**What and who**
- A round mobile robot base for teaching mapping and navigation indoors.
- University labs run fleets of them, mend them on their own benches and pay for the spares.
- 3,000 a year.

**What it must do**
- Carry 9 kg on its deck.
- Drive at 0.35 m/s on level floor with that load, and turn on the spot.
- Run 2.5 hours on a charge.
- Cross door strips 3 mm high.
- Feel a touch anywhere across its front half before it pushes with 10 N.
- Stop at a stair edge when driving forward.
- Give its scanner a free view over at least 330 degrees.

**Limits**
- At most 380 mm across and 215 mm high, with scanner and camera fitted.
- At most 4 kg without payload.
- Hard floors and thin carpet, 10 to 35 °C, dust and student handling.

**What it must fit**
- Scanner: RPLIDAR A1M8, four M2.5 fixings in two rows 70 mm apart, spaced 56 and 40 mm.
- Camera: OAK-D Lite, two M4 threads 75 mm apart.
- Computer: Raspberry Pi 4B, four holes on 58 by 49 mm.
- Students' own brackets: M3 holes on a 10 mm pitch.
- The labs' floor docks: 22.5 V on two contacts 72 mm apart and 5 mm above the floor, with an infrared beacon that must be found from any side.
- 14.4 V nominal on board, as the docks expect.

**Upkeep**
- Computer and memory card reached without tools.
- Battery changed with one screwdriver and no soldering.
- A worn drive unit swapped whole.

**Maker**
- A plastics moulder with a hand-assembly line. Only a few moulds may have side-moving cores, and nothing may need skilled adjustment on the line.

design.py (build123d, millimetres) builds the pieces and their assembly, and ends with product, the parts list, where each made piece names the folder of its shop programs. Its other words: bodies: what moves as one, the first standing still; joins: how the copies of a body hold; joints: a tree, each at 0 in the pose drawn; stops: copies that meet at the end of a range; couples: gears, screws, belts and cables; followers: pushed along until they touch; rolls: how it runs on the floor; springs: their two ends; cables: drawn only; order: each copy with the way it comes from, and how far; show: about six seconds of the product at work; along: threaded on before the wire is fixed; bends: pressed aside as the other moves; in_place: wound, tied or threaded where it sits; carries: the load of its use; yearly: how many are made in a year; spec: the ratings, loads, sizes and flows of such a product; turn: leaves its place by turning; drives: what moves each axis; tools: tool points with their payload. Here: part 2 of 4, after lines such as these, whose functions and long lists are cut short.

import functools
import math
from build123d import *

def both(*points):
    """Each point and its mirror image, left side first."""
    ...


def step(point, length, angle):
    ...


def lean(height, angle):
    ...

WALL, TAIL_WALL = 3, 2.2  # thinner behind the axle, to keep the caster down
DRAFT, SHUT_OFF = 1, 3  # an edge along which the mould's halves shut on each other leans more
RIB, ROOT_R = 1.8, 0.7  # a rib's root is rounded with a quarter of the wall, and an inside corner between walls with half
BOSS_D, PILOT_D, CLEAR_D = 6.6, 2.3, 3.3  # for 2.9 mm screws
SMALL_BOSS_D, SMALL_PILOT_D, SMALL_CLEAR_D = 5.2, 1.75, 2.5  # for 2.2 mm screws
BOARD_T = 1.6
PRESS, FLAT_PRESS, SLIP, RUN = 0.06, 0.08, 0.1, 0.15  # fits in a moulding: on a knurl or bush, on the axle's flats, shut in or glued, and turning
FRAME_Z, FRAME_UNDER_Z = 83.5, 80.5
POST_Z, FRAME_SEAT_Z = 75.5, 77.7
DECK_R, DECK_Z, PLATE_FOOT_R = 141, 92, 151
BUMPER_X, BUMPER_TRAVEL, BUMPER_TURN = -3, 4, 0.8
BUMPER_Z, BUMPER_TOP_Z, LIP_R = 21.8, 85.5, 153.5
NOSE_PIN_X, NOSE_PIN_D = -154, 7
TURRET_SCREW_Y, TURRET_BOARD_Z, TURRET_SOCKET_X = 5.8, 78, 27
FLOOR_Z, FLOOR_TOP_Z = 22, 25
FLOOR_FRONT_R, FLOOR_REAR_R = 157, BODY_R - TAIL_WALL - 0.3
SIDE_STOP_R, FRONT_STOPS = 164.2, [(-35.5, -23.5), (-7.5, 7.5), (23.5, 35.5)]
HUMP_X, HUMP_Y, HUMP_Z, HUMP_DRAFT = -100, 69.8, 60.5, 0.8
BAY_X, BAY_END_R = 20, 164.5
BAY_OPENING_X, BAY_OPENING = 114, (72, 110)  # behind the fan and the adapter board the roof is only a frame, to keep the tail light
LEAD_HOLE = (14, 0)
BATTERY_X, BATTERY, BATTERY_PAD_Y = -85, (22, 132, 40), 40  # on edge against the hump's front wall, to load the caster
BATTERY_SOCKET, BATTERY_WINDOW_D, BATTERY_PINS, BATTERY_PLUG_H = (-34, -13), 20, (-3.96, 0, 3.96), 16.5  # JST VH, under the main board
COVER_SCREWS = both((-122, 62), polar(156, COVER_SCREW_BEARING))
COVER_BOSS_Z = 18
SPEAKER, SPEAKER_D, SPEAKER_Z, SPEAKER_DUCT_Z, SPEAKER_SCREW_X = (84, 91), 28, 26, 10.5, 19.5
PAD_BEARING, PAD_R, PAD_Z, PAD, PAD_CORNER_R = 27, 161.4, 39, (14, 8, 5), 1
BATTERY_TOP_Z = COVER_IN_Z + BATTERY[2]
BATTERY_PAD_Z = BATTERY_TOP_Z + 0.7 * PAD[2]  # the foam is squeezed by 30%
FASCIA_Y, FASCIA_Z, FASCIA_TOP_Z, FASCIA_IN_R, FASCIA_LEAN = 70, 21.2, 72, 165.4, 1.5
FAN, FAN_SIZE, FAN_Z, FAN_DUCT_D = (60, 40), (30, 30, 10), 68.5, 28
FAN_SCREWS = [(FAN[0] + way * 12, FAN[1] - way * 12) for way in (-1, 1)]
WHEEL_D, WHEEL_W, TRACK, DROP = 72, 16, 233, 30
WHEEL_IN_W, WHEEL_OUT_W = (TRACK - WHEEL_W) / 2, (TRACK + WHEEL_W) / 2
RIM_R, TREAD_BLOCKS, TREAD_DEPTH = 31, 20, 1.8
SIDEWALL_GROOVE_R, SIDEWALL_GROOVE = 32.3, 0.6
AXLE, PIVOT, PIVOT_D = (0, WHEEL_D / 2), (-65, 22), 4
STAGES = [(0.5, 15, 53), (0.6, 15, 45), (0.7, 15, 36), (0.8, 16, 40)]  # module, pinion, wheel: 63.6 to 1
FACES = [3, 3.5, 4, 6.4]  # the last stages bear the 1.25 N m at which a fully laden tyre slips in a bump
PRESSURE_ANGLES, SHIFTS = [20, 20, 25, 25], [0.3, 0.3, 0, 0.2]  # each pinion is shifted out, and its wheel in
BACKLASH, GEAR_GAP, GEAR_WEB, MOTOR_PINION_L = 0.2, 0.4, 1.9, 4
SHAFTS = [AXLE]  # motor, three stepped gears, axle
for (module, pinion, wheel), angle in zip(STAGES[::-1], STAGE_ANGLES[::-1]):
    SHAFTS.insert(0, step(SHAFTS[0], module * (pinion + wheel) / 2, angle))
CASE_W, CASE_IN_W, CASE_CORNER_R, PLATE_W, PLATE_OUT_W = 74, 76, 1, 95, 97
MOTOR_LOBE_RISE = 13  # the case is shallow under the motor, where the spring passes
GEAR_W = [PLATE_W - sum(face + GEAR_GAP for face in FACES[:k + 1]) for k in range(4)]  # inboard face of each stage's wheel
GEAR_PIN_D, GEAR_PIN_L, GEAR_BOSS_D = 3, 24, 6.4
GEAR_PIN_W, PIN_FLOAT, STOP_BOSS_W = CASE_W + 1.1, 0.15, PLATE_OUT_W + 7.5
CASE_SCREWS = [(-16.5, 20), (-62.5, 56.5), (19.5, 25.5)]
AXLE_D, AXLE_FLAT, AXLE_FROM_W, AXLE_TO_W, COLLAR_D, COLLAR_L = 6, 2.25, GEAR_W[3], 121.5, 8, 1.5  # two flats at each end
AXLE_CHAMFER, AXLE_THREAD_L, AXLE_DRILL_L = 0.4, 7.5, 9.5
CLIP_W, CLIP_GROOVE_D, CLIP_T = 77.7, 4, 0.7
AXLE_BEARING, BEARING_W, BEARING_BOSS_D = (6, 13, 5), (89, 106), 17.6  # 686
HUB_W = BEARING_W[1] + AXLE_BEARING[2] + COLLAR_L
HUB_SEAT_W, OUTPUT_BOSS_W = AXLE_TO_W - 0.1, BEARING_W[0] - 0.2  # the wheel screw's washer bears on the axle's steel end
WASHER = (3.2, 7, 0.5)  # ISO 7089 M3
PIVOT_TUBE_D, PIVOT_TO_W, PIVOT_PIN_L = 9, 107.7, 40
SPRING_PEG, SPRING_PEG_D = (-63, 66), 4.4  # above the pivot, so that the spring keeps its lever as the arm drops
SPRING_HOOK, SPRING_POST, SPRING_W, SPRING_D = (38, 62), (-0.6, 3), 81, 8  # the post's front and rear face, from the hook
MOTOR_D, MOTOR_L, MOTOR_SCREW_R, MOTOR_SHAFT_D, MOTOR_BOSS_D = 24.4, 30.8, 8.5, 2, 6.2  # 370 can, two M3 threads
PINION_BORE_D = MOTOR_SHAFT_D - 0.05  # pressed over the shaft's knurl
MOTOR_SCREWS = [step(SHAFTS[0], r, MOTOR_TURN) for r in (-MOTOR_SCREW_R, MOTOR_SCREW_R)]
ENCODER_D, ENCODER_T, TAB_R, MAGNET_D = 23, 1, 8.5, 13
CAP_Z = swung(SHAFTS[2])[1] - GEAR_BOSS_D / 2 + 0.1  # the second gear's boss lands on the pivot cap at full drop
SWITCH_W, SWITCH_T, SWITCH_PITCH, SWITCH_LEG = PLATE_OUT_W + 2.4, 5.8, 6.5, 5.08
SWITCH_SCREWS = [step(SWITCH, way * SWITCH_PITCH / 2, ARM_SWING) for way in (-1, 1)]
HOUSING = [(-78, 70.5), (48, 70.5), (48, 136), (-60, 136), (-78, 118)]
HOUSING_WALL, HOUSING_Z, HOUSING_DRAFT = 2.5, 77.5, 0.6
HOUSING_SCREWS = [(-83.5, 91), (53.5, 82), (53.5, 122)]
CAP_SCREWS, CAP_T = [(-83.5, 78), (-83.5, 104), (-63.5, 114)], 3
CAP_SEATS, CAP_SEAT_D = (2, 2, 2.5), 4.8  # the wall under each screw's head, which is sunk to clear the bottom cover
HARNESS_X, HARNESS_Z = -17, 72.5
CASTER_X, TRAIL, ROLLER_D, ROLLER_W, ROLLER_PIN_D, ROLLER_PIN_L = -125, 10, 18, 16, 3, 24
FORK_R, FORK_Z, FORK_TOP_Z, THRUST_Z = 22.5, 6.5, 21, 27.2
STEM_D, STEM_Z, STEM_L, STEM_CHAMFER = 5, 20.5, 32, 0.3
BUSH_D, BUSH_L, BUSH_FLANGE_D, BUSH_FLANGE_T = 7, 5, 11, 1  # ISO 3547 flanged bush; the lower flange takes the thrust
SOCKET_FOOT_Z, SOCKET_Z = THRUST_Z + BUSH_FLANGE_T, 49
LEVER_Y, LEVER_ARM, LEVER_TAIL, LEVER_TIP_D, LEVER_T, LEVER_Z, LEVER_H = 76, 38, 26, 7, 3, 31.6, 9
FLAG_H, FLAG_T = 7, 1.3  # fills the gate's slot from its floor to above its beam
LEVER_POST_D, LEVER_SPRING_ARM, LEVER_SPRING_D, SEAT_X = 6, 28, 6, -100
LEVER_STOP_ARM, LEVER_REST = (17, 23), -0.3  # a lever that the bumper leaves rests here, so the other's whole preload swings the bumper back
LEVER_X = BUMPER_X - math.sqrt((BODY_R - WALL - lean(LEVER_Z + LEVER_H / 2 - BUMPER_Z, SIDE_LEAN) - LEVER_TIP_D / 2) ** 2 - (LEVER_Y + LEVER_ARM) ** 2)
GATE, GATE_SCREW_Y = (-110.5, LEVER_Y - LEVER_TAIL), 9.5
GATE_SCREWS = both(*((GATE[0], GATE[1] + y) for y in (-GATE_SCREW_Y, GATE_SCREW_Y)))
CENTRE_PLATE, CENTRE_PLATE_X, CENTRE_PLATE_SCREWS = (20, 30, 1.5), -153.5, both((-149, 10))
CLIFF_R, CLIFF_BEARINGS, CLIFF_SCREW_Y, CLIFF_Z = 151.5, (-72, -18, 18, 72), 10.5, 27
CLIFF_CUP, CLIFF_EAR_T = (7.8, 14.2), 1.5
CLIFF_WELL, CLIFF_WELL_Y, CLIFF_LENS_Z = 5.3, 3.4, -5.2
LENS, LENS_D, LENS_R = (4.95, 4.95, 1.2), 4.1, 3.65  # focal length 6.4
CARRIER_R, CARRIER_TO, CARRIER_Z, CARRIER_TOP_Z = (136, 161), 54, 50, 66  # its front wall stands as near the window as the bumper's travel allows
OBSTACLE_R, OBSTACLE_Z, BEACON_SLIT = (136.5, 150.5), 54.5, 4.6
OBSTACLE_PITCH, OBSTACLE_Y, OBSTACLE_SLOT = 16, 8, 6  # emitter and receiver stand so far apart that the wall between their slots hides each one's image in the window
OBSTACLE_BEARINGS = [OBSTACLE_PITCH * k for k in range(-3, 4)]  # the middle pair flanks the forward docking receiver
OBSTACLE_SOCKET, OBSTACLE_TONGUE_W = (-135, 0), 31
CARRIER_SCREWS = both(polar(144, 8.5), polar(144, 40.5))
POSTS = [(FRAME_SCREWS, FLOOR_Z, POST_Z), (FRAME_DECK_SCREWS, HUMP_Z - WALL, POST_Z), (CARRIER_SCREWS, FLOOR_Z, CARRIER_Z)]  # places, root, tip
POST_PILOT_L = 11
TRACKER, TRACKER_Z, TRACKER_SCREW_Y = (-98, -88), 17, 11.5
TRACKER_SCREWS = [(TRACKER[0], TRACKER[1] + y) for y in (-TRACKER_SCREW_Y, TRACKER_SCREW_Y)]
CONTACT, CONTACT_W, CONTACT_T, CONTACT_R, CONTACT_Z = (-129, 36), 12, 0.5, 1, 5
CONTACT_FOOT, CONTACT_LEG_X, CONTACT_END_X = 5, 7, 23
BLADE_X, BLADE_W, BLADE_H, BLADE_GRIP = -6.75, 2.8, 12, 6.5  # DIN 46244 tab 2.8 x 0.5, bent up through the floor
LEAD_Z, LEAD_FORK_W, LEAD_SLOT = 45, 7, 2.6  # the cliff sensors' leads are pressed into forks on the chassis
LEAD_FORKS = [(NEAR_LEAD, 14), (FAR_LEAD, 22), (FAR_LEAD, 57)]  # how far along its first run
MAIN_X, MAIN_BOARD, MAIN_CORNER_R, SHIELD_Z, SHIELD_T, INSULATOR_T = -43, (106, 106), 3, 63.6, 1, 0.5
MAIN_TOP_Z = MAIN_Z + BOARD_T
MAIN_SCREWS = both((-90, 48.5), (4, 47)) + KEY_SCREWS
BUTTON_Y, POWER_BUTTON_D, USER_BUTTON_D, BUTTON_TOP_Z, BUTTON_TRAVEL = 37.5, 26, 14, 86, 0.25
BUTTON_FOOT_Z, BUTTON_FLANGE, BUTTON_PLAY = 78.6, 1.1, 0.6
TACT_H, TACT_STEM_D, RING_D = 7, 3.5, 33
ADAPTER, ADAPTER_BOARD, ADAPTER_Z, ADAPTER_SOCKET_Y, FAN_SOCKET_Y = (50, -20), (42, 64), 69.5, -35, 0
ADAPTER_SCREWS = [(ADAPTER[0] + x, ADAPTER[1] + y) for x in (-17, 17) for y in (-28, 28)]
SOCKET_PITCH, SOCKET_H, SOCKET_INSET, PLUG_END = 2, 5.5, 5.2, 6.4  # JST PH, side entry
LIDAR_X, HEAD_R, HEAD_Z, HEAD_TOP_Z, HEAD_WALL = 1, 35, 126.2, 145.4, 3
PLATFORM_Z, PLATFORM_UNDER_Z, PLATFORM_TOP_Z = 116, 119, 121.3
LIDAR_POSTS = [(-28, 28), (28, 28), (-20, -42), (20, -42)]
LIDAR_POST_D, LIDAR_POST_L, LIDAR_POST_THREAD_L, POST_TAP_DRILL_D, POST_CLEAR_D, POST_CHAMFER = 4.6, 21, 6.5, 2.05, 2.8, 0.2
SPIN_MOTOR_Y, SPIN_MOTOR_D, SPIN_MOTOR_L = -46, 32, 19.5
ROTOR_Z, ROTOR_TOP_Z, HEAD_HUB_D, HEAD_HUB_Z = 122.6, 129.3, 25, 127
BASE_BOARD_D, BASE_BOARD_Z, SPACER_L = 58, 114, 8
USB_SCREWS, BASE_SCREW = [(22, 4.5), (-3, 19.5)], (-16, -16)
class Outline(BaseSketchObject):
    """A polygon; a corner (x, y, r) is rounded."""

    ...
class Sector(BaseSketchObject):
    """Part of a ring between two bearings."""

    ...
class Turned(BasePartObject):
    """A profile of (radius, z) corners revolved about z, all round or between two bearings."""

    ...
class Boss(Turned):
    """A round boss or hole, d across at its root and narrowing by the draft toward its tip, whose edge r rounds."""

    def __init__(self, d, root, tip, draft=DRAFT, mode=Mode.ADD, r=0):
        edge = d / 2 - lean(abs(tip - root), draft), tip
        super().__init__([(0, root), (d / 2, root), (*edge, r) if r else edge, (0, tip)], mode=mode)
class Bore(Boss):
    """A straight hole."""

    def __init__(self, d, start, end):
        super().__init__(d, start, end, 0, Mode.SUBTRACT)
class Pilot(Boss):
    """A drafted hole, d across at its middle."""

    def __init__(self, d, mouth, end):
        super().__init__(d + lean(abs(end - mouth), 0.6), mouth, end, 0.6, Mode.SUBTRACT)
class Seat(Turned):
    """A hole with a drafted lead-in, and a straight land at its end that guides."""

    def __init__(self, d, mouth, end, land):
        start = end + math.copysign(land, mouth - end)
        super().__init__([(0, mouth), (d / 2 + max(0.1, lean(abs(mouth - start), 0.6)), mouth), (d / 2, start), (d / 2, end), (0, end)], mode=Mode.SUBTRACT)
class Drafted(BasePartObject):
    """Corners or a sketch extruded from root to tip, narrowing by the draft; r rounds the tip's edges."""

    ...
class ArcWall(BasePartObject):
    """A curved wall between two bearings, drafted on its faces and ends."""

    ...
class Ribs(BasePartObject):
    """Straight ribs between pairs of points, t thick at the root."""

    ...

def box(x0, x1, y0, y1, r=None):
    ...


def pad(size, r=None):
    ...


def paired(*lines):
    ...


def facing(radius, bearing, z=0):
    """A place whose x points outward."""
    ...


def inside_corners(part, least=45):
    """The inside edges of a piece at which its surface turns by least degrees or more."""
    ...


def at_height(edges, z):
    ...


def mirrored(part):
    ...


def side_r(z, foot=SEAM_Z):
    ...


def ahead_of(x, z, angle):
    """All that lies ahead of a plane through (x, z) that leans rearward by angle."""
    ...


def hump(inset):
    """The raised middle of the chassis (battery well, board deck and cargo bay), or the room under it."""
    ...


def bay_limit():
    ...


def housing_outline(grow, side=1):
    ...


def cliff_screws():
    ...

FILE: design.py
def make_chassis():
    top, wall, notch = FLOOR_TOP_Z, WALL, NOSE_PIN_D / 2 + 1.3
    speaker_screws = [(SPEAKER[0] + x, SPEAKER[1]) for x in (-SPEAKER_SCREW_X, SPEAKER_SCREW_X)]
    with BuildPart() as chassis:
        with BuildSketch(Plane.XY.offset(FLOOR_Z)):
            Circle(FLOOR_FRONT_R)
            Sector(100, FLOOR_REAR_R, 92.6, 267.4)
            with Locations((BUMPER_X + BUMPER_TRAVEL, 0)):  # tabs that the bumper slides on, and that take its knock at the end of its travel
                for span in FRONT_STOPS:
                    Sector(100, side_r(top, BUMPER_Z) - wall, *span)
            for side in (-1, 1):  # the rear tabs stop its swing
                Sector(100, SIDE_STOP_R, *sorted((side * 79.5, side * 93)))
            Outline(box(140, 200, -FASCIA_Y - 1.5, FASCIA_Y + 1.5), Mode.SUBTRACT)
            Outline(box(-170, NOSE_PIN_X + BUMPER_X + BUMPER_TRAVEL + notch, -notch, notch), Mode.SUBTRACT)
        extrude(amount=top - FLOOR_Z)
        with BuildPart() as middle:
            add(hump(0))
            Drafted(box(HUMP_X - 5, 200, -HUMP_Y - 5, HUMP_Y + 5), FLOOR_Z, top, 0)
            fillet(inside_corners(middle.part), wall / 2)
            add(bay_limit(), mode=Mode.INTERSECT)
        add(hump(wall), mode=Mode.SUBTRACT)

        # Ribs: battery well, deck, wheel wells and rim
        under, inner = HUMP_Z - wall, HUMP_Y - 1.5
        well_x = BATTERY_X + BATTERY[0] / 2 + 1.5
        Ribs([((well_x, -inner), (well_x, inner))], under, FLOOR_Z, 2.2)
        Ribs([((HUMP_X + 1.5, 0), (well_x, 0))], under, BATTERY_TOP_Z + 0.6, 2)
        Ribs(paired(((HUMP_X + 1.5, BATTERY_PAD_Y), (well_x, BATTERY_PAD_Y)), *(((BATTERY_X + x, BATTERY_PAD_Y - 4), (BATTERY_X + x, BATTERY_PAD_Y + 4)) for x in (-5, 5))), under, BATTERY_PAD_Z, 2)
        Ribs([((-18, -inner), (-18, inner))] + paired(((well_x, 34), (BAY_X - 3, 34))), under, 46)
        Ribs(paired(((-36, 139), (54, 139)), ((60, 112), (88, 112)), ((-96, inner), (-96, 80))), FLOOR_Z, 17.5)
        fillet(inside_corners(chassis.part), ROOT_R)
        Ribs(paired(((HOUSING_SCREWS[0][0], inner), (HOUSING_SCREWS[0][0], 122)), ((HOUSING_SCREWS[1][0], inner), (HOUSING_SCREWS[1][0], 153)),
                    ((-24, 139), (HOUSING_SCREWS[1][0], 139))), top, 44, 2.2)
        Ribs(paired(((112, inner), (112, 116.5))), top, 44, 2.2)
        Ribs(paired(((HUMP_X + 1.2, 22), (-140, 22))), top, 38, 2.2)
        fillet(inside_corners(chassis.part), ROOT_R)
        for side in (-1, 1):
            ArcWall(160.2, 163.2, (side * 88.5, side * 112), top, 52, 0.8)
            ArcWall(160.6, 162.8, (side * 111, side * 146), top, 35, 0.8)
            ArcWall(159.6, 162.5, (side * 86, side * 95), top, 68, 0.8)  # closes the gap behind the bumper
        Ribs(paired(((HUMP_X + 2.6, inner - 1), (HOUSING_SCREWS[0][0], inner + 9))), top, 38, 2.2)

        # Hollow posts for the top frame and the sensor carrier
        for places, root, tip in POSTS:
            with Locations(*places):
                Boss(7.4 + lean(2 * (tip - root), DRAFT), root, tip)
                Boss(4 + lean(2 * (tip - POST_PILOT_L - root), DRAFT), root, tip - POST_PILOT_L, mode=Mode.SUBTRACT)
                Bore(PILOT_D, tip - POST_PILOT_L, tip)

        # Caster socket
        with Locations((CASTER_X, 0)):
            Turned([(0, top), (8.8, top), (8.7, SOCKET_FOOT_Z + wall), (5.9, SOCKET_FOOT_Z + wall), (5.7, SOCKET_Z), (0, SOCKET_Z)])
            Ribs([((0, -16), (0, 16)), ((-14, 0), (HUMP_X - CASTER_X + 1.2, 0))], top, SOCKET_Z - 5, 2.2)
            Boss(BUSH_FLANGE_D + 1.6, FLOOR_Z, SOCKET_FOOT_Z, mode=Mode.SUBTRACT)
            Pilot(STEM_D + 0.8, SOCKET_FOOT_Z, SOCKET_Z)
            for mouth, way in ((SOCKET_FOOT_Z, 1), (SOCKET_Z, -1)):  # a bush at each end
                Seat(BUSH_D - PRESS, mouth, mouth + way * (BUSH_L - BUSH_FLANGE_T + 0.2), BUSH_L - BUSH_FLANGE_T - 0.3)

        # Bumper levers' posts, rest stops and spring seats, and buttresses for the foam pads
        with Locations(*both((LEVER_X, LEVER_Y))):
            Boss(10, top, LEVER_Z - LEVER_H / 2 - 0.1)
            Boss(LEVER_POST_D, top, LEVER_Z + LEVER_H / 2 + 0.2, 0.6)
            Bore(PILOT_D, top, LEVER_Z + LEVER_H)
        stop_x = LEVER_X + LEVER_T / 2 + lean(LEVER_STOP_ARM[1], -LEVER_REST) + 2.4 / 2 - lean(LEVER_Z - top, 0.6)
        Ribs(paired([(stop_x, LEVER_Y - arm) for arm in LEVER_STOP_ARM]), top, LEVER_Z + 2, 2.4)
        with Locations(*both((SEAT_X, LEVER_Y + LEVER_SPRING_ARM))):
            cheek = LEVER_SPRING_D / 2 + 1.2
            Ribs([((1, -cheek - 0.5), (1, cheek + 0.5))] + paired(((-4, cheek), (6, cheek))), top, LEVER_Z + 4, 2.1)
            Ribs([((-4, 0), (1, 0))], top, LEVER_Z - LEVER_SPRING_D / 2 - 0.1)
        with Locations(*(facing(PAD_R, side * PAD_BEARING) for side in (-1, 1))):
            Ribs([((-1.1, -PAD[0] / 2 - 0.5), (-1.1, PAD[0] / 2 + 0.5)), ((-12, 2), (-1.1, 2))], top, PAD_Z + PAD[1] / 2 + 1, 2.2)

        # Forks that grip the cliff sensors' leads
        for ((x0, y0), (x1, y1), *_), along in LEAD_FORKS:
            heading = math.degrees(math.atan2(y1 - y0, x1 - x0))
            x, y = step((x0, y0), along, heading)
            with Locations(*(Location((x, side * y, 0), (0, 0, side * heading)) for side in (-1, 1))):
                Ribs([((0, -LEAD_FORK_W / 2), (0, LEAD_FORK_W / 2))], top, LEAD_Z + 3.5, 2.4)
                Drafted(pad((6, LEAD_SLOT)), LEAD_Z + 3.5, LEAD_Z - LEAD_SLOT / 2, mode=Mode.SUBTRACT)

        # Speaker pocket
        with Locations(SPEAKER):
            r = SPEAKER_D / 2
            Turned([(r - 2, top), (r + 1.8, top), (r + 1.8, SPEAKER_Z + 1.4), (r + 0.2, SPEAKER_Z + 1.4), (r + 0.2, SPEAKER_Z), (r - 2, SPEAKER_Z)])
            Turned([(r - 2, FLOOR_Z), (r, FLOOR_Z), (r - 0.15, SPEAKER_DUCT_Z), (r - 1.85, SPEAKER_DUCT_Z)])  # duct down to the cover's slots
            Bore(2 * r - 4, FLOOR_Z, top)

        # The fan's collar under the bay's roof
        with Locations(FAN):
            Boss(FAN_DUCT_D + 2 * RIB, POST_Z - wall, FAN_Z)

        # Screw bosses: places, diameter, root, tip, pilot and its far end
        for places, d, root, tip, pilot, end in (
                (both(*HOUSING_SCREWS), BOSS_D, top, 44, PILOT_D, FLOOR_Z),
                (both(CONTACT), SMALL_BOSS_D, top, 29, SMALL_PILOT_D, FLOOR_Z),
                (cliff_screws(), SMALL_BOSS_D, top, CLIFF_Z, SMALL_PILOT_D, FLOOR_Z),
                (speaker_screws, SMALL_BOSS_D, top, SPEAKER_Z + 1.6, SMALL_PILOT_D, FLOOR_Z),
                (COVER_SCREWS, BOSS_D, FLOOR_Z, COVER_BOSS_Z, PILOT_D, top),
                (COVER_SCREWS, BOSS_D - 1, top, top + 0.7, PILOT_D, top),
                (GATE_SCREWS + CENTRE_PLATE_SCREWS, SMALL_BOSS_D, FLOOR_Z, 19, SMALL_PILOT_D, top),
                (TRACKER_SCREWS, SMALL_BOSS_D, FLOOR_Z, TRACKER_Z, SMALL_PILOT_D, top),
                (MAIN_SCREWS, BOSS_D, under, SHIELD_Z, PILOT_D, under),
                (MAIN_SCREWS, BOSS_D - 1, under, under - 0.7, PILOT_D, under),
                (FAN_SCREWS, BOSS_D, POST_Z - wall, FAN_Z, PILOT_D, POST_Z),
                (ADAPTER_SCREWS, SMALL_BOSS_D, POST_Z - wall, ADAPTER_Z, SMALL_PILOT_D, POST_Z)):
            with Locations(*places):
                Boss(d + 0.3, root, tip, 0.6)
                Bore(pilot, end, tip)
        with Locations(*both(*HOUSING_SCREWS)):
            Boss(3.8, 44, 32, mode=Mode.SUBTRACT)
        Ribs(paired(((CONTACT[0] + 17, CONTACT[1] - 5.5), (CONTACT[0] + 17, CONTACT[1] + 0.3))), FLOOR_Z, CONTACT_Z + CONTACT_T, 2)  # back the charging contacts

        # Openings for the wheel modules, the cliff sensors, the contacts' tabs, the leads and the fan
        for side in (-1, 1):
            Drafted(housing_outline(0.4, side), FLOOR_Z, top + wall / 2, 0, Mode.SUBTRACT)
        with Locations(*(facing(CLIFF_R, a) for a in CLIFF_BEARINGS)):
            Drafted(box(-CLIFF_CUP[0] / 2 - 0.3, 8, -CLIFF_CUP[1] / 2 - 0.3, CLIFF_CUP[1] / 2 + 0.3, 1.5), FLOOR_Z, top, 0, Mode.SUBTRACT)
        with Locations(*both((CONTACT[0] + BLADE_X, CONTACT[1]))):
            Drafted(pad((3.4, BLADE_W + 1.2), 0.5), FLOOR_Z, top, 0, Mode.SUBTRACT)
        with Locations((TRACKER[0] + 5, TRACKER[1])):
            Drafted(pad((6, 12), 2), FLOOR_Z, top, 0, Mode.SUBTRACT)
        with Locations(LEAD_HOLE):
            Drafted(pad((7, 18), 2), under, HUMP_Z, 0, Mode.SUBTRACT)
        with Locations(BATTERY_SOCKET):
            Bore(BATTERY_WINDOW_D, under, HUMP_Z)
        with Locations(FAN):
            Pilot(FAN_DUCT_D, FAN_Z, POST_Z)
        with Locations((BAY_OPENING_X, 0)):
            Drafted(pad(BAY_OPENING, 12), POST_Z - wall, POST_Z, 0, Mode.SUBTRACT)
    return chassis.part


# ---------------------------------------------------------------- wheel modules
# Arm pieces lie with the robot's x and z as their x and y, and w as their z.


def tip_radius(module, teeth, shift):
    return module * (teeth / 2 + 1 + shift)


def wheel_tip(stage):
    module, _, teeth = STAGES[stage]
    return tip_radius(module, teeth, -SHIFTS[stage])


def wheel_root(stage):
    return wheel_tip(stage) - 2.25 * STAGES[stage][0]


class Teeth(BaseSketchObject):
    """The pinion or the wheel of a stage: involute spur teeth with round roots, and a tooth on +x."""

    def __init__(self, stage, pinion, mode=Mode.ADD):
        module, teeth = STAGES[stage][0], STAGES[stage][1 if pinion else 2]
        pressure, shift = math.radians(PRESSURE_ANGLES[stage]), SHIFTS[stage] * (1 if pinion else -1)
        base, tip = module * teeth / 2 * math.cos(pressure), tip_radius(module, teeth, shift)
        root, foot = tip - 2.25 * module, max(tip - 2 * module, base)

        def half(radius):
            roll = math.acos(min(base / radius, 1))
            thickness = math.pi / 2 + 2 * shift * math.tan(pressure) - BACKLASH / 2
            return math.degrees(thickness / teeth + math.tan(pressure) - pressure - math.tan(roll) + roll)

        edges = []
        for k in range(teeth):
            at = lambda radius, side, ahead=0: step((0, 0), radius, 360 * (k + ahead) / teeth + side * half(radius))
            flank = foot, (foot + tip) / 2, tip
            edges += [Edge.make_three_point_arc(*(at(r, -1) for r in flank)), Edge.make_line(at(tip, -1), at(tip, 1)), Edge.make_three_point_arc(*(at(r, 1) for r in flank[::-1])),
                      Edge.make_three_point_arc(at(foot, 1), at(root, 0, 0.5), at(foot, -1, 1))]
        super().__init__(Face(Wire(edges)), mode=mode)


class FlatBore(BasePartObject):
    """The bore that is pressed over the axle and its two flats, with a lead-in at its mouth."""

    def __init__(self, mouth, end):
        lead_in = 0.3
        with BuildPart() as bore:
            for grow, tip, draft in ((0, end, 0), (lead_in, mouth + math.copysign(2 * lead_in, end - mouth), 30)):
                with BuildSketch(mode=Mode.PRIVATE) as section:
                    Circle((AXLE_D - FLAT_PRESS) / 2 + grow)
                    Rectangle(2 * (AXLE_FLAT + grow) - FLAT_PRESS, 2 * AXLE_D, mode=Mode.INTERSECT)
                Drafted(section.sketch, mouth, tip, draft)
        super().__init__(bore.part, mode=Mode.SUBTRACT)


def make_motor_pinion():
    with BuildPart() as pinion:
        with BuildSketch():
            Teeth(0, pinion=True)
            Circle(PINION_BORE_D / 2, mode=Mode.SUBTRACT)
        extrude(amount=MOTOR_PINION_L)
    return pinion.part


def stepped_gear(k):
    """The wheel of stage k above z = 0 and the pinion of the next stage below it."""
    rim, face, pinion_l = wheel_root(k) - 1.8, FACES[k], GEAR_GAP + FACES[k + 1]
    with BuildPart() as gear:
        with BuildSketch():
            Teeth(k, pinion=False)
        extrude(amount=face)
        with BuildSketch():
            Teeth(k + 1, pinion=True)
        extrude(amount=-pinion_l)
        Turned([(3.3, face), (3.5, GEAR_WEB), (rim - 0.2, GEAR_WEB), (rim, face)], mode=Mode.SUBTRACT)
        Bore(GEAR_PIN_D + RUN, -pinion_l, face)
    return gear.part


def make_first_gear():
    return stepped_gear(0)


def make_second_gear():
    return stepped_gear(1)


def make_third_gear():
    return stepped_gear(2)


def make_output_gear():
    rim, top, web = wheel_root(3) - 2.2, GEAR_W[3] + FACES[3], CLIP_W + CLIP_T
    with BuildPart() as gear:
        with BuildSketch(Plane.XY.offset(GEAR_W[3])):
            Teeth(3, pinion=False)
        extrude(amount=FACES[3])
        Boss(2 * rim, GEAR_W[3], web, 3, Mode.SUBTRACT)
        Boss(2 * rim, top, web + 2.6, 3, Mode.SUBTRACT)
        Boss(11, web, BEARING_W[0] - 0.8)
        Boss(COLLAR_D, top, OUTPUT_BOSS_W, 0)
        FlatBore(OUTPUT_BOSS_W, web)
    return gear.part


def make_axle():
    r, c = AXLE_D / 2, AXLE_CHAMFER
    with BuildPart() as axle:
        Turned([(0, AXLE_FROM_W), (r - c, AXLE_FROM_W), (r, AXLE_FROM_W + c), (r, CLIP_W - 0.05), (CLIP_GROOVE_D / 2, CLIP_W - 0.05), (CLIP_GROOVE_D / 2, CLIP_W + CLIP_T + 0.05),
                (r, CLIP_W + CLIP_T + 0.05), (r, HUB_W - COLLAR_L), (COLLAR_D / 2, HUB_W - COLLAR_L), (COLLAR_D / 2, HUB_W), (r, HUB_W), (r, AXLE_TO_W - c), (r - c, AXLE_TO_W), (0, AXLE_TO_W)])
        for start, end in ((AXLE_FROM_W, OUTPUT_BOSS_W), (HUB_W, AXLE_TO_W)):  # gear and hub are pressed up to the flats' ends
            with PolarLocations(0, 2):
                Drafted(box(AXLE_FLAT, AXLE_D, -AXLE_D, AXLE_D), start, end, 0, Mode.SUBTRACT)
        Bore(3, AXLE_TO_W - AXLE_THREAD_L, AXLE_TO_W)  # M3
        Turned([(0, AXLE_TO_W), (1.25, AXLE_TO_W), (1.25, AXLE_TO_W - AXLE_DRILL_L), (0, AXLE_TO_W - AXLE_DRILL_L - 0.75)], mode=Mode.SUBTRACT)
    return axle.part


def lobes(grow):
    """Place and diameter of the room round the motor's screws and round each gear wheel, at the case's rim."""
    radii = [MOTOR_SCREW_R + 4.2] + [wheel_tip(stage) + 1.7 for stage in range(len(STAGES))]
    return [(shaft, 2 * (r + grow)) for shaft, r in zip(SHAFTS, radii)]


def case_body(grow, floor):
    with BuildPart() as body:
        for k, (shaft, d) in enumerate(lobes(grow)):
            with Locations(shaft):
                Boss(d, PLATE_W, floor if k else floor + MOTOR_LOBE_RISE, r=CASE_CORNER_R + grow)
    return body.part


@functools.cache
def make_left_gear_case():
    with BuildPart() as case:
        add(case_body(1.8, CASE_W))
        with Locations(*CASE_SCREWS):
            Boss(SMALL_BOSS_D + 1.2, PLATE_W, CASE_W)
        with Locations(PIVOT):
            Boss(PIVOT_TUBE_D, PLATE_W, CASE_W - 0.4)
        Ribs([(PIVOT, SHAFTS[1]), (PIVOT, SHAFTS[2])], PLATE_W, CASE_W, 2.6)
        Ribs(zip(CASE_SCREWS, (AXLE, SHAFTS[1], AXLE)), PLATE_W, CASE_W, 5)
        with Locations(SPRING_PEG):
            Boss(SPRING_PEG_D, PLATE_W, CASE_W + 0.4, 0.6)
        Ribs([(SPRING_PEG, SHAFTS[0]), (SPRING_PEG, CASE_SCREWS[1])], PLATE_W, CASE_W + MOTOR_LOBE_RISE, 2.4)
        add(case_body(0, CASE_IN_W), mode=Mode.SUBTRACT)
        for shaft, w in zip(SHAFTS[1:4], GEAR_W[1:]):
            with Locations(shaft):
                Boss(GEAR_BOSS_D, CASE_IN_W, w - 0.15)
                Seat(GEAR_PIN_D + SLIP, w - 0.15, GEAR_PIN_W - PIN_FLOAT, 1.2)
        fillet(at_height(inside_corners(case.part), CASE_IN_W).sort_by_distance(SHAFTS[3])[1:], ROOT_R)  # the two tall bosses
        with Locations(*CASE_SCREWS):
            Pilot(SMALL_PILOT_D, PLATE_W, PLATE_W - 9)
            Boss(3.2, CASE_W, PLATE_W - 9, mode=Mode.SUBTRACT)
        with Locations(SWITCH_SCREWS[0]):  # room under the screw's tip
            Bore(1.4, PLATE_W - 0.6, PLATE_W)
        with Locations(PIVOT):
            Seat(PIVOT_D + RUN, PLATE_W, CASE_W - 0.4, 6)
    return case.part


def make_right_gear_case():
    return mirrored(make_left_gear_case())


def lobe_outline(grow):
    with BuildSketch() as outline:
        for shaft, d in lobes(grow):
            with Locations(shaft):
                Circle(d / 2)
    return outline.sketch

@functools.cache
def make_left_motor_plate():
    _, outside, width = AXLE_BEARING
    pin_end = GEAR_PIN_W + GEAR_PIN_L + PIN_FLOAT
    with BuildPart() as plate:
        with BuildSketch(Plane.XY.offset(PLATE_W)):
            add(lobe_outline(1.8))
            with Locations(*CASE_SCREWS):
                Circle(SMALL_BOSS_D / 2 + 0.6)
            with Locations(PIVOT):
                Circle(PIVOT_TUBE_D / 2 + 0.1)
            Outline([step(PIVOT, 4.4, -80), step(SHAFTS[2], 9, -90), SHAFTS[1], step(SHAFTS[1], 14, 170), step(PIVOT, 4.4, 175)])
            Outline([SHAFTS[0], SHAFTS[3], step(SHAFTS[3], 15, 80), step(SHAFTS[0], 13, 60)])
        extrude(amount=PLATE_OUT_W - PLATE_W)
        with BuildSketch(Plane.XY.offset(PLATE_W)):  # lip that locates the case and keeps the grease in
            add(lobe_outline(-0.15))
            add(lobe_outline(-1.1), mode=Mode.SUBTRACT)
        extrude(amount=-0.9)
        for k, (shaft, w, face) in enumerate(zip(SHAFTS[1:4], GEAR_W, FACES)):
            with Locations(shaft):
                Boss(GEAR_BOSS_D, PLATE_W, w + face + 0.15)
                Boss(GEAR_BOSS_D, PLATE_OUT_W, STOP_BOSS_W if k == 1 else pin_end + 1.5)
                Seat(GEAR_PIN_D + SLIP, w + face + 0.15, pin_end, 4)
                if k == 1:  # this boss is longer: it is the arm's stop
                    Pilot(2, pin_end, STOP_BOSS_W - 2)
        with Locations(AXLE):
            Boss(BEARING_BOSS_D, PLATE_W, BEARING_W[0])
            Boss(BEARING_BOSS_D, PLATE_OUT_W, BEARING_W[1] + width)
            Boss(outside - 1.8, BEARING_W[0], PLATE_W, 0.6, Mode.SUBTRACT)
            Boss(outside - 1.6, BEARING_W[1] + width, PLATE_W, 0.6, Mode.SUBTRACT)
            Seat(outside + SLIP, BEARING_W[0], BEARING_W[0] + width, 3)
            Seat(outside + SLIP, BEARING_W[1] + width, BEARING_W[1], 3)
        with Locations(PIVOT):
            Boss(PIVOT_TUBE_D, PLATE_OUT_W, PIVOT_TO_W)
            Seat(PIVOT_D + RUN, PLATE_W, PIVOT_TO_W, 6)
        with Locations(*SWITCH_SCREWS):
            Boss(4.6, PLATE_OUT_W, SWITCH_W)
            Bore(1.6, PLATE_W, SWITCH_W)
        with Locations(SHAFTS[0]):
            Bore(MOTOR_BOSS_D + 0.1, PLATE_W, PLATE_OUT_W)
        with Locations(*MOTOR_SCREWS):
            Bore(CLEAR_D, PLATE_W, PLATE_OUT_W)
        with Locations(*CASE_SCREWS):
            Bore(SMALL_CLEAR_D, PLATE_W, PLATE_OUT_W)
    return plate.part


def make_right_motor_plate():
    return mirrored(make_left_motor_plate())


def rim_profile():
    return [(RIM_R, WHEEL_IN_W), (RIM_R - lean(WHEEL_W, 0.6), WHEEL_OUT_W)]


def make_wheel_hub():
    web, well = WHEEL_OUT_W - 2.2, WASHER[1] / 2 + 0.2
    with BuildPart() as hub:
        Turned([(RIM_R - 2.2, WHEEL_IN_W), *rim_profile(), (RIM_R - 4, WHEEL_OUT_W), (RIM_R - 5, WHEEL_OUT_W - 0.6), (7, WHEEL_OUT_W - 0.6), (6.2, WHEEL_OUT_W), (well + 0.1, WHEEL_OUT_W),
                (well, HUB_SEAT_W), (0, HUB_SEAT_W), (0, HUB_W), (5.5, HUB_W), (5.7, web), (RIM_R - 2.5, web)])
        guard = BEARING_BOSS_D / 2 + 0.8  # overhangs the bearing as a labyrinth
        Turned([(guard + 0.2, web), (guard, WHEEL_IN_W), (guard + 1.2, WHEEL_IN_W), (guard + 1.5, web)])
        with PolarLocations(0, 6):
            Ribs([((guard + 0.8, 0), (RIM_R - 1.5, 0))], web, WHEEL_IN_W + 2, 1.5)
        FlatBore(HUB_W, HUB_SEAT_W)
    return hub.part


def make_tyre():
    r, middle = WHEEL_D / 2, TRACK / 2
    with BuildPart() as tyre:
        Turned([*rim_profile(), (r - 0.4, WHEEL_OUT_W, 1), (r, middle), (r - 0.4, WHEEL_IN_W, 1)])
        Turned([(SIDEWALL_GROOVE_R - SIDEWALL_GROOVE, WHEEL_OUT_W), (SIDEWALL_GROOVE_R, WHEEL_OUT_W - SIDEWALL_GROOVE), (SIDEWALL_GROOVE_R + SIDEWALL_GROOVE, WHEEL_OUT_W)], mode=Mode.SUBTRACT)
        for start, root, tip in ((0, WHEEL_IN_W, middle - 1.5), (180 / TREAD_BLOCKS, WHEEL_OUT_W, middle + 1.5)):  # staggered tread
            with PolarLocations(r, TREAD_BLOCKS, start):
                Drafted([(-TREAD_DEPTH - 0.3, -2.2), (2, -3.2), (2, 3.2), (-TREAD_DEPTH - 0.3, 2.2)], root, tip, 2, Mode.SUBTRACT)
    return tyre.part


def housing_body(inset):
    with BuildPart() as body:
        Drafted(housing_outline(-inset), CAP_Z, HOUSING_Z - inset, HOUSING_DRAFT, r=1.5 * HOUSING_WALL - inset)
    return body.part


def pivot_slot():
    """The slot that takes the pivot pin from below, through the inboard wall and the rib."""
    x, z, r = *PIVOT, PIVOT_D / 2 + 0.1
    roof = r - 0.05
    mouth = roof + lean(z + r - CAP_Z, SHUT_OFF)
    with BuildPart() as slot:
        with BuildSketch(Plane.XZ.offset(-HOUSING[0][1] + 1)):
            Outline([(x - mouth, CAP_Z), (x + mouth, CAP_Z), (x + roof, z + r, r - 0.1), (x - roof, z + r, r - 0.1)])
        extrude(amount=-PIVOT_PIN_L - 1.2)
    return slot.part


def housing_windows():
    """The harness's way out, the window over the spring hook, and the one through which the spring is drawn onto it."""
    x, z = SPRING_HOOK
    with BuildPart() as windows:
        Drafted(box(HARNESS_X - 5, HARNESS_X + 5, HOUSING[0][1] - 3, HOUSING[0][1] + 5), HOUSING_Z, HARNESS_Z - 4, 3)
        Drafted(box(x + SPRING_POST[1] - 0.55, x + 6, SPRING_W - 2.9, SPRING_W + 2.9), HOUSING_Z, z - 1, SHUT_OFF)
        Drafted(box(x - 36, x + 4, HOUSING[0][1] - 4, SPRING_W - 5, 2), HOUSING_Z, z - 5, 3)
    return windows.part


@functools.cache
def make_right_wheel_housing():
    roof, flange = HOUSING_Z - HOUSING_WALL, CAP_Z + HOUSING_WALL
    (front, inboard), rear = HOUSING[0], HOUSING[1][0]
    stop_w = (PLATE_OUT_W + BEARING_W[1]) / 2 + 0.5
    with BuildPart() as housing:
        add(housing_body(0))
        Drafted(housing_outline(15), CAP_Z, flange, 0)
        fillet(inside_corners(housing.part), HOUSING_WALL / 2)
        with BuildPart(mode=Mode.INTERSECT):  # the flange stays at both ends only
            add(housing_body(0))
            Drafted(box(front - 9.5, front + 5, inboard + 3.5, 116.5, 3), CAP_Z, FLOOR_Z)
            Drafted(box(rear - 5, rear + 9.5, 77.5, 126.5, 3), CAP_Z, FLOOR_Z)
        add(housing_body(HOUSING_WALL), mode=Mode.SUBTRACT)
        with Locations(*HOUSING_SCREWS):
            Boss(BOSS_D + 0.6, flange, FLOOR_Z)
            Bore(CLEAR_D, CAP_Z, FLOOR_Z)
        with Locations(*CAP_SCREWS[:2]):
            Boss(SMALL_BOSS_D, flange, FLOOR_Z)
            Bore(SMALL_PILOT_D, CAP_Z, FLOOR_Z)
        Ribs([((front + 1.5, PIVOT_TO_W + 1.5), (PIVOT[0] + 5.4, PIVOT_TO_W + 1.5))], roof, CAP_Z, 3.2)
        stop_z = AXLE[1] + BEARING_BOSS_D / 2 - lean(stop_w - 1 - PLATE_OUT_W, DRAFT)  # the bearing boss carries the robot on this rib
        Ribs([((-8, stop_w), (8, stop_w))], roof, stop_z, 2.6)
        Ribs([((x, PLATE_OUT_W + 2), (x, WHEEL_IN_W - 2)) for x in (-7, 7)], roof, stop_z + 1, 2)
        fillet(inside_corners(housing.part).filter_by(lambda edge: edge.center().Z > FLOOR_TOP_Z), ROOT_R)
        with Locations(CAP_SCREWS[2]):  # a hollow post that takes the dropped arm's weight and keeps the pivot pin in
            Boss(7.8, roof, CAP_Z)
            Ribs([((0, -5), (0, 0))], roof, CAP_Z, 6.4)
            Boss(4.4, HOUSING_Z, FLOOR_TOP_Z, mode=Mode.SUBTRACT)
            Pilot(SMALL_PILOT_D, CAP_Z, FLOOR_Z + 1)
        add(pivot_slot(), mode=Mode.SUBTRACT)
        x, z = SPRING_HOOK
        Drafted(box(x + SPRING_POST[0], x + 5.2, SPRING_W - 2, SPRING_W + 2), roof, z - 3.2)
        with BuildPart():  # gusset against the spring's pull
            Ribs([((x - 14, SPRING_W), (x + 0.5, SPRING_W))], roof, z + 5, 2.4)
            add(ahead_of(x, z + 5, -45), mode=Mode.SUBTRACT)
        add(housing_windows(), mode=Mode.SUBTRACT)
    return housing.part


def make_left_wheel_housing():
    return mirrored(make_right_wheel_housing())


@functools.cache
def make_right_pivot_cap():
    (front, inboard), under = HOUSING[0], CAP_Z - CAP_T
    edge, keel, outboard = PLATE_OUT_W + 1.5, WHEEL_IN_W - 2.2, 120
    with BuildPart() as cap:  # a leaf that springs when the arm snaps out; its front corner is cut off over the belly's slope
        Drafted([(front - 9.5, inboard, 3), (-59, inboard, 1), (-59, edge, 2), (-30, edge, 1), (-30, keel + 1, 1), (-40, keel + 1, 2), (-40, outboard, 3), (-71, outboard, 5), (front - 9.5, 108, 5)],
                under, CAP_Z, 0)
        for w in (inboard + 1.2, PIVOT_TO_W + 1.5):  # tongues that close the pivot's slots
            Ribs([((PIVOT[0] - PIVOT_D / 2, w), (PIVOT[0] + PIVOT_D / 2, w))], CAP_Z, PIVOT[1] - PIVOT_D / 2 - 0.1, 2)
        Ribs([((front + 2, w), (-31, w)) for w in (edge + 2, keel - 0.5)], under, under - 1.4, 2.6)  # carry the dropped arm
        Ribs([((front - 7, inboard + 2), (-60, inboard + 2))], under, under - 2.4)  # carries the pivot's inboard end
        with BuildPart():  # a rib with ramped ends leads the bending past the rear screw's hole
            Ribs([((-71, outboard - 1.6), (-43, outboard - 1.6))], CAP_Z, CAP_Z + 4)
            with BuildSketch(Plane.XZ):
                Outline([(-71, CAP_Z), (-65, CAP_Z + 3.5), (-59, CAP_Z + 3.5), (-43, CAP_Z)])
            extrude(amount=-outboard, mode=Mode.INTERSECT)
        for screw, seat in zip(CAP_SCREWS, CAP_SEATS):
            with Locations(screw):
                Bore(SMALL_CLEAR_D, under, CAP_Z)
                Boss(CAP_SEAT_D, under, CAP_Z - seat, mode=Mode.SUBTRACT)
        with Locations(HOUSING_SCREWS[0]):
            Drafted(box(-6, 4, -4, 4, 3), under, CAP_Z, 0, Mode.SUBTRACT)
    return cap.part


def make_left_pivot_cap():
    return mirrored(make_right_pivot_cap())


def spring(d, wire, length):
    with BuildPart() as coil:
        Turned(box(d / 2 - wire, d / 2, 0, length))
    return coil.part


WHEEL_SPRING_WIRE, LEVER_SPRING_WIRE = 0.8, 0.45
WHEEL_SPRING_ANGLE = math.degrees(math.atan2(SPRING_HOOK[1] - SPRING_PEG[1], SPRING_HOOK[0] - SPRING_PEG[0]))
WHEEL_SPRING_FROM = step(SPRING_PEG, SPRING_PEG_D / 2, WHEEL_SPRING_ANGLE)
WHEEL_SPRING_L = math.dist(WHEEL_SPRING_FROM, SPRING_HOOK) - 0.9
WHEEL_SPRING_INSIDE_L = math.dist(SPRING_PEG, SPRING_HOOK) + SPRING_PEG_D / 2 + SPRING_POST[1]  # inside eye and hook, which bear on their far faces
LEVER_SPRING_L = SEAT_X - LEVER_X - LEVER_T / 2


def make_wheel_spring():
    return spring(SPRING_D, WHEEL_SPRING_WIRE, WHEEL_SPRING_L)


def make_lever_spring():
    return spring(LEVER_SPRING_D, LEVER_SPRING_WIRE, LEVER_SPRING_L)


# ---------------------------------------------------------------- caster


def make_caster_fork():
    ceiling, cheek, reach = FORK_TOP_Z - 2, ROLLER_W / 2 + 1.6, FORK_R - 3.7
    with BuildPart() as fork:
        Turned([(0, FORK_TOP_Z), (FORK_R - 0.3, FORK_TOP_Z, 1.5), (FORK_R, FORK_Z + 3), (FORK_R - 1, FORK_Z), (FORK_R - 1.9, FORK_Z), (FORK_R - 2.2, ceiling), (0, ceiling)])
        Ribs(paired(((-reach, cheek), (reach, cheek))), ceiling, FORK_Z - 1, 2.6)
        Boss(2 * STEM_D, FORK_TOP_Z, THRUST_Z)
        Bore(STEM_D - PRESS, STEM_Z, THRUST_Z)
        with Locations(Location((TRAIL, 0, ROLLER_D / 2), (90, 0, 0))):
            Bore(ROLLER_PIN_D - PRESS, -FORK_R, FORK_R)
    return fork.part


def make_caster_roller():
    r, half = ROLLER_D / 2, ROLLER_W / 2
    side = [(r - 1.6, half), (r - 2.9, half), (r - 3.1, 1.1), (3.4, 1.1), (3.2, half), (ROLLER_PIN_D / 2 + 0.1, half)]
    with BuildPart() as roller:
        with BuildSketch(Plane.XZ):
            with BuildLine():
                ThreePointArc((r - 1.6, -half), (r, 0), side[0])
                Polyline(*side, *((x, -z) for x, z in side[::-1]))
            make_face()
        revolve(axis=Axis.Z)
    return roller.part


STEM_GROOVE_Z, STEM_GROOVE_W = SOCKET_Z + BUSH_FLANGE_T + 0.3 - STEM_Z, CLIP_T + 0.05


def make_caster_stem():
    r, groove, c = STEM_D / 2, CLIP_GROOVE_D / 2, STEM_CHAMFER
    with BuildPart() as stem:
        Turned([(0, 0), (r - c, 0), (r, c), (r, STEM_GROOVE_Z), (groove, STEM_GROOVE_Z), (groove, STEM_GROOVE_Z + STEM_GROOVE_W), (r, STEM_GROOVE_Z + STEM_GROOVE_W),
                (r, STEM_L - c), (r - c, STEM_L), (0, STEM_L)])
    return stem.part


# ---------------------------------------------------------------- small pieces of the base


def make_bumper_lever():
    """Alike above and below, so that it serves both sides."""
    half = LEVER_H / 2
    with BuildPart() as lever:
        Boss(LEVER_POST_D + 4, 0, half)
        Ribs([((0, -LEVER_TAIL - 0.7), (0, LEVER_ARM))], 0, half - 0.5, LEVER_T)
        Ribs([((0, -LEVER_TAIL), (GATE[0] - LEVER_X + 0.9, -LEVER_TAIL))], 0, FLAG_H / 2, FLAG_T)  # flag: it leaves the beam a third into the bumper's travel
        with Locations((0, LEVER_ARM)):
            Boss(LEVER_TIP_D, 0, half)
            Bore(3, 0, half)
        Bore(LEVER_POST_D + 0.3, 0, half)
        mirror(about=Plane.XY)
        with Locations(Location((0, LEVER_SPRING_ARM, 0), (0, 90, 0))):
            Boss(3.6, 0, LEVER_T / 2 + 2.5, 4)
    return lever.part


CENTRE_SLOT_X = NOSE_PIN_X + BUMPER_X + BUMPER_TRAVEL / 2 + 0.2 - CENTRE_PLATE_X  # the pin stops at its front end only


def make_centre_plate():
    with BuildPart() as plate:
        with BuildSketch():
            RectangleRounded(*CENTRE_PLATE[:2], 4)
            with Locations((CENTRE_SLOT_X, 0)):
                SlotCenterToCenter(BUMPER_TRAVEL, NOSE_PIN_D + 0.4, mode=Mode.SUBTRACT)
            with Locations(*((x - CENTRE_PLATE_X, y) for x, y in CENTRE_PLATE_SCREWS)):
                Circle(SMALL_CLEAR_D / 2, mode=Mode.SUBTRACT)
        extrude(amount=CENTRE_PLATE[2])
    return plate.part


def make_foam_pad():
    with BuildPart() as foam:
        with BuildSketch():
            RectangleRounded(*PAD[:2], PAD_CORNER_R)
        extrude(amount=PAD[2])
    return foam.part


def make_cliff_housing():
    """Opaque, with one well for the emitter and one for the receiver."""
    floor = CLIFF_LENS_Z - 1.8
    with BuildPart() as housing:
        with BuildSketch():
            RectangleRounded(*CLIFF_CUP, 1.5)
            SlotCenterToCenter(2 * CLIFF_SCREW_Y, SMALL_BOSS_D + 0.6, rotation=90)
            with Locations(*both((0, CLIFF_SCREW_Y))):
                Circle(SMALL_CLEAR_D / 2, mode=Mode.SUBTRACT)
        extrude(amount=CLIFF_EAR_T)
        Drafted(pad(CLIFF_CUP, 1.5), 0, floor)
        with Locations(*both((0, CLIFF_WELL_Y))):
            Drafted(pad((CLIFF_WELL, CLIFF_WELL), 0.6), CLIFF_EAR_T, CLIFF_LENS_Z, mode=Mode.SUBTRACT)
            Drafted(box(0, CLIFF_WELL / 2 + 0.4, -1, 1), CLIFF_EAR_T, CLIFF_LENS_Z, mode=Mode.SUBTRACT)  # room for the lens's gate scar
            Bore(LENS_D + 0.2, floor, CLIFF_LENS_Z)
    return housing.part


def make_cliff_lens():
    """It passes infrared only, and lies on the floor of a well with its dome in the opening."""
    centre = math.sqrt(LENS_R ** 2 - (LENS_D / 2) ** 2)
    with BuildPart() as lens:
        with BuildSketch(Plane.XZ):
            with Locations((0, centre)):
                Circle(LENS_R)
            Outline(box(0, LENS_R, -LENS_R, 0), Mode.INTERSECT)
        revolve(axis=Axis.Z)
        Drafted(pad(LENS, 0.6), 0, LENS[2])
    return lens.part


def make_sensor_carrier():
    inner, outer = CARRIER_R
    with BuildPart() as carrier:
        ArcWall(inner, outer, (-CARRIER_TO, CARRIER_TO), CARRIER_Z, CARRIER_TOP_Z)
        ArcWall(inner - 5, outer - 2, (0.8 - CARRIER_TO, CARRIER_TO - 0.8), CARRIER_TOP_Z, CARRIER_Z + 2, mode=Mode.SUBTRACT)
        fillet(inside_corners(carrier.part), 1)
        baffle = lambda y: ((OBSTACLE_R[1] + 0.5 - outer, y), (-1, y))
        with Locations(*(facing(outer, a + OBSTACLE_PITCH / 2) for a in OBSTACLE_BEARINGS[:-1]), *(facing(outer, a) for a in OBSTACLE_BEARINGS if a)):
            Ribs([baffle(0)], CARRIER_Z + 2, CARRIER_TOP_Z, 1.6)  # between neighbouring pairs, and between emitter and receiver
        with Locations(facing(outer, 0)):  # two cheeks and a slit narrow the docking receiver's view to 10 degrees a side
            Ribs(paired(baffle(BEACON_SLIT / 2 + 1.2)), CARRIER_Z + 2, CARRIER_TOP_Z, 2.2)
        with Locations(*CARRIER_SCREWS):
            Boss(BOSS_D + 0.4, CARRIER_Z + 2, OBSTACLE_Z)
        fillet(inside_corners(carrier.part), 0.5)
        with Locations(facing(outer, 0)):
            Drafted(pad((8, BEACON_SLIT)), CARRIER_TOP_Z, OBSTACLE_Z + 2, mode=Mode.SUBTRACT)
        with Locations(*(facing(outer, a) * Pos(0, y) for a in OBSTACLE_BEARINGS for y in (-OBSTACLE_Y, OBSTACLE_Y))):  # a slot each for emitter and receiver
            Drafted(pad((8, OBSTACLE_SLOT)), CARRIER_TOP_Z, OBSTACLE_Z + 2, mode=Mode.SUBTRACT)
        with Locations(*CARRIER_SCREWS):
            Bore(CLEAR_D, CARRIER_Z, OBSTACLE_Z)
    return carrier.part


def make_speaker_holder():
    with BuildPart() as holder:
        with BuildSketch():
            Circle(SPEAKER_D / 2 + 2)
            SlotCenterToCenter(2 * SPEAKER_SCREW_X, 7)
            Circle(SPEAKER_D / 2 - 1.4, mode=Mode.SUBTRACT)
            with GridLocations(2 * SPEAKER_SCREW_X, 0, 2, 1):
                Circle(SMALL_CLEAR_D / 2, mode=Mode.SUBTRACT)
        extrude(amount=2)
    return holder.part


CONTACT_DROP = FLOOR_Z - CONTACT_T - CONTACT_Z


def make_charging_contact():
    t, x, r = CONTACT_T, CONTACT_LEG_X, CONTACT_R
    with BuildPart() as contact:
        with BuildSketch(Plane.XZ):
            Outline([(-CONTACT_FOOT, 0), (x - t, 0, r), (x - t, -CONTACT_DROP, r + t), (CONTACT_END_X, -CONTACT_DROP), (CONTACT_END_X, t - CONTACT_DROP),
                     (x, t - CONTACT_DROP, r), (x, t, r + t), (-CONTACT_FOOT, t)])
        extrude(amount=CONTACT_W / 2, both=True)
        with BuildSketch(Plane.XZ):
            Outline([(0, 0), (BLADE_X - t / 2, 0, r + t), (BLADE_X - t / 2, BLADE_H), (BLADE_X + t / 2, BLADE_H), (BLADE_X + t / 2, t, r), (0, t)])
        extrude(amount=BLADE_W / 2, both=True)
        Bore(SMALL_CLEAR_D, 0, t)
    return contact.part


def main_sheet(t, holes=(0,), d=BATTERY_WINDOW_D):
    """The main board's outline, with the holes that the battery's socket needs."""
    with BuildPart() as sheet:
        with BuildSketch():
            RectangleRounded(*MAIN_BOARD, MAIN_CORNER_R)
            with Locations(*((x - MAIN_X, y) for x, y in MAIN_SCREWS)):
                Circle(CLEAR_D / 2, mode=Mode.SUBTRACT)
            with Locations(*((BATTERY_SOCKET[0] + x - MAIN_X, BATTERY_SOCKET[1]) for x in holes)):
                Circle(d / 2, mode=Mode.SUBTRACT)
        extrude(amount=t)
    return sheet.part


def make_shield():
    return main_sheet(SHIELD_T)


def make_insulator():
    return main_sheet(INSULATOR_T)


def button(d):
    """A key that sits loosely on the stem of its switch, kept in by its flange; z = 0 is the board's top."""
    top, skirt, socket = BUTTON_TOP_Z - MAIN_TOP_Z, BUTTON_FOOT_Z - MAIN_TOP_Z, TACT_STEM_D / 2 + SLIP
    with BuildPart() as key:
        Turned([(0, top), (d / 2 - 0.1, top, 0.8), (d / 2, skirt + 1.2), (d / 2 + BUTTON_FLANGE, skirt + 1.2), (d / 2 + BUTTON_FLANGE, skirt), (d / 2 - 1.4, skirt), (d / 2 - 1.6, top - 2, 0.8), (3.1, top - 2, 0.8),
                (2.9, TACT_H - 2), (socket, TACT_H - 2), (socket, TACT_H), (1.3, TACT_H), (1.2, top - 2), (0, top - 2)])
    return key.part


def make_power_button():
    return button(POWER_BUTTON_D)


def make_user_button():
    return button(USER_BUTTON_D)


def make_light_ring():
    outer, inner, low, top = RING_D / 2, POWER_BUTTON_D / 2 + BUTTON_PLAY, MAIN_TOP_Z + 2.4, BUTTON_TOP_Z - 0.6
    with BuildPart() as ring:
        Turned([(inner + 0.2, top), (outer - 0.65, top), (outer - 0.05, top - 0.6), (outer, FRAME_UNDER_Z), (outer + 2, FRAME_UNDER_Z), (outer + 2, FRAME_UNDER_Z - 1.5), (outer, FRAME_UNDER_Z - 1.5),
                (outer - 0.2, low), (inner + BUTTON_FLANGE + 0.2, low), (inner + BUTTON_FLANGE, FRAME_UNDER_Z), (inner, FRAME_UNDER_Z)])
    return ring.part


# ---------------------------------------------------------------- circuit boards


def board(outline, holes, t=BOARD_T):
    """A bare board; holes are (x, y, diameter)."""
    with BuildPart() as bare:
        with BuildSketch():
            add(outline)
            for x, y, d in holes:
                with Locations((x, y)):
                    Circle(d / 2, mode=Mode.SUBTRACT)
        extrude(amount=t)
    return bare.part


def make_main_board():
    return main_sheet(BOARD_T, BATTERY_PINS, 1.7)


def make_adapter_board():
    return board(RectangleRounded(*ADAPTER_BOARD, 2), [(x - ADAPTER[0], y - ADAPTER[1], SMALL_CLEAR_D) for x, y in ADAPTER_SCREWS])


def make_obstacle_board():
    with BuildSketch() as outline:
        Sector(*OBSTACLE_R, 1.2 - CARRIER_TO, CARRIER_TO - 1.2)
        Outline(box(-sum(OBSTACLE_R) / 2, OBSTACLE_SOCKET[0] + SOCKET_INSET, -OBSTACLE_TONGUE_W / 2, OBSTACLE_TONGUE_W / 2, 2))  # carries its socket
    return board(outline.sketch, [(x, y, CLEAR_D) for x, y in CARRIER_SCREWS])


def make_cliff_board():
    return board(RectangleRounded(CLIFF_CUP[0] + 1, 2 * CLIFF_SCREW_Y + 6, 2.5), [(x, y, SMALL_CLEAR_D) for x, y in both((0, CLIFF_SCREW_Y))])


def make_turret_board():
    """A tongue carries its socket back into the top frame's notch."""
    half = [(-7, -13, 2), (7, -13, 2), (7, -6, 2), (TURRET_SOCKET_X + 7.5, -6, 2)]
    return board(Outline(half + [(x, -y, r) for x, y, r in half[::-1]]), [(x, y, SMALL_CLEAR_D) for x, y in both((0, TURRET_SCREW_Y))])


def make_encoder_board():
    return board(Circle(ENCODER_D / 2), [(0, 0, MOTOR_BOSS_D + 0.4), (-TAB_R, 0, 1.9), (TAB_R, 0, 1.9)], ENCODER_T)


# ---------------------------------------------------------------- lidar
# The scanner is one bought unit, calibrated by its maker; only its posts are made.
# Its bearing, its angle encoder with the index mark, its optics and its links for power and data are inside it

SPIN_SCREWS = [(x, SPIN_MOTOR_Y) for x in (-MOTOR_SCREW_R, MOTOR_SCREW_R)]
LIDAR_POST_Z = DECK_Z + LIDAR_POST_L


def make_lidar_platform():
    near_x, near_y = LIDAR_POSTS[3]
    with BuildSketch() as skirt:
        Outline([(-near_x - 1.5, near_y), (near_x + 1.5, near_y), step((0, 0), HEAD_R, -25), step((0, 0), HEAD_R, 205)])
        Circle(HEAD_R)
    with BuildPart() as platform:
        with BuildSketch(Plane.XY.offset(PLATFORM_UNDER_Z)):
            add(skirt.sketch)
            Outline([(-near_x, near_y), (-9, SPIN_MOTOR_Y - 14.5, 8), (9, SPIN_MOTOR_Y - 14.5, 8), (near_x, near_y)])
        extrude(amount=PLATFORM_TOP_Z - PLATFORM_UNDER_Z)
        with BuildSketch(Plane.XY.offset(PLATFORM_Z)):
            add(skirt.sketch)
            offset(amount=-1.8, mode=Mode.SUBTRACT)
            Outline(box(1.5 - near_x, near_x - 1.5, near_y - 1, near_y + 10), Mode.SUBTRACT)
        extrude(amount=PLATFORM_UNDER_Z - PLATFORM_Z)
        with Locations(*LIDAR_POSTS):
            for tip in (PLATFORM_TOP_Z, LIDAR_POST_Z):
                Boss(7.8, PLATFORM_UNDER_Z, tip, 2)
            Boss(5.4, PLATFORM_TOP_Z, PLATFORM_Z, mode=Mode.SUBTRACT)
            Bore(POST_CLEAR_D, LIDAR_POST_Z, PLATFORM_Z)
        for tip in (PLATFORM_TOP_Z, PLATFORM_Z):
            Ribs([(step((0, 0), HEAD_R - 1, a), step((0, 0), HEAD_R + 1.7, a)) for a in (45, 135)], PLATFORM_UNDER_Z, tip, 3.6)
        Boss(HEAD_HUB_D, PLATFORM_TOP_Z, HEAD_HUB_Z, 0)
        with Locations(*USB_SCREWS, BASE_SCREW):
            Boss(SMALL_BOSS_D, PLATFORM_UNDER_Z, BASE_BOARD_Z)
            Pilot(SMALL_PILOT_D, BASE_BOARD_Z, PLATFORM_TOP_Z - 1)
        with Locations((0, SPIN_MOTOR_Y)):
            Bore(MOTOR_BOSS_D + 0.1, PLATFORM_UNDER_Z, PLATFORM_TOP_Z)
        with Locations(*((x, y, PLATFORM_TOP_Z) for x, y in SPIN_SCREWS)):
            add(make_pan_screw(2, 2))
    return platform.part


def make_lidar_base_board():
    under = BASE_BOARD_Z - BOARD_T
    with BuildPart() as base:
        Boss(BASE_BOARD_D, under, BASE_BOARD_Z, 0)
        Drafted(box(-28, -16, -5, 5), under, under - 4.4, 0)  # connector
        with Locations(BASE_SCREW):
            Boss(4.2, under, under - 1.8, 10)
        with Locations(*USB_SCREWS):
            Bore(SMALL_CLEAR_D, under, BASE_BOARD_Z)
    return base.part
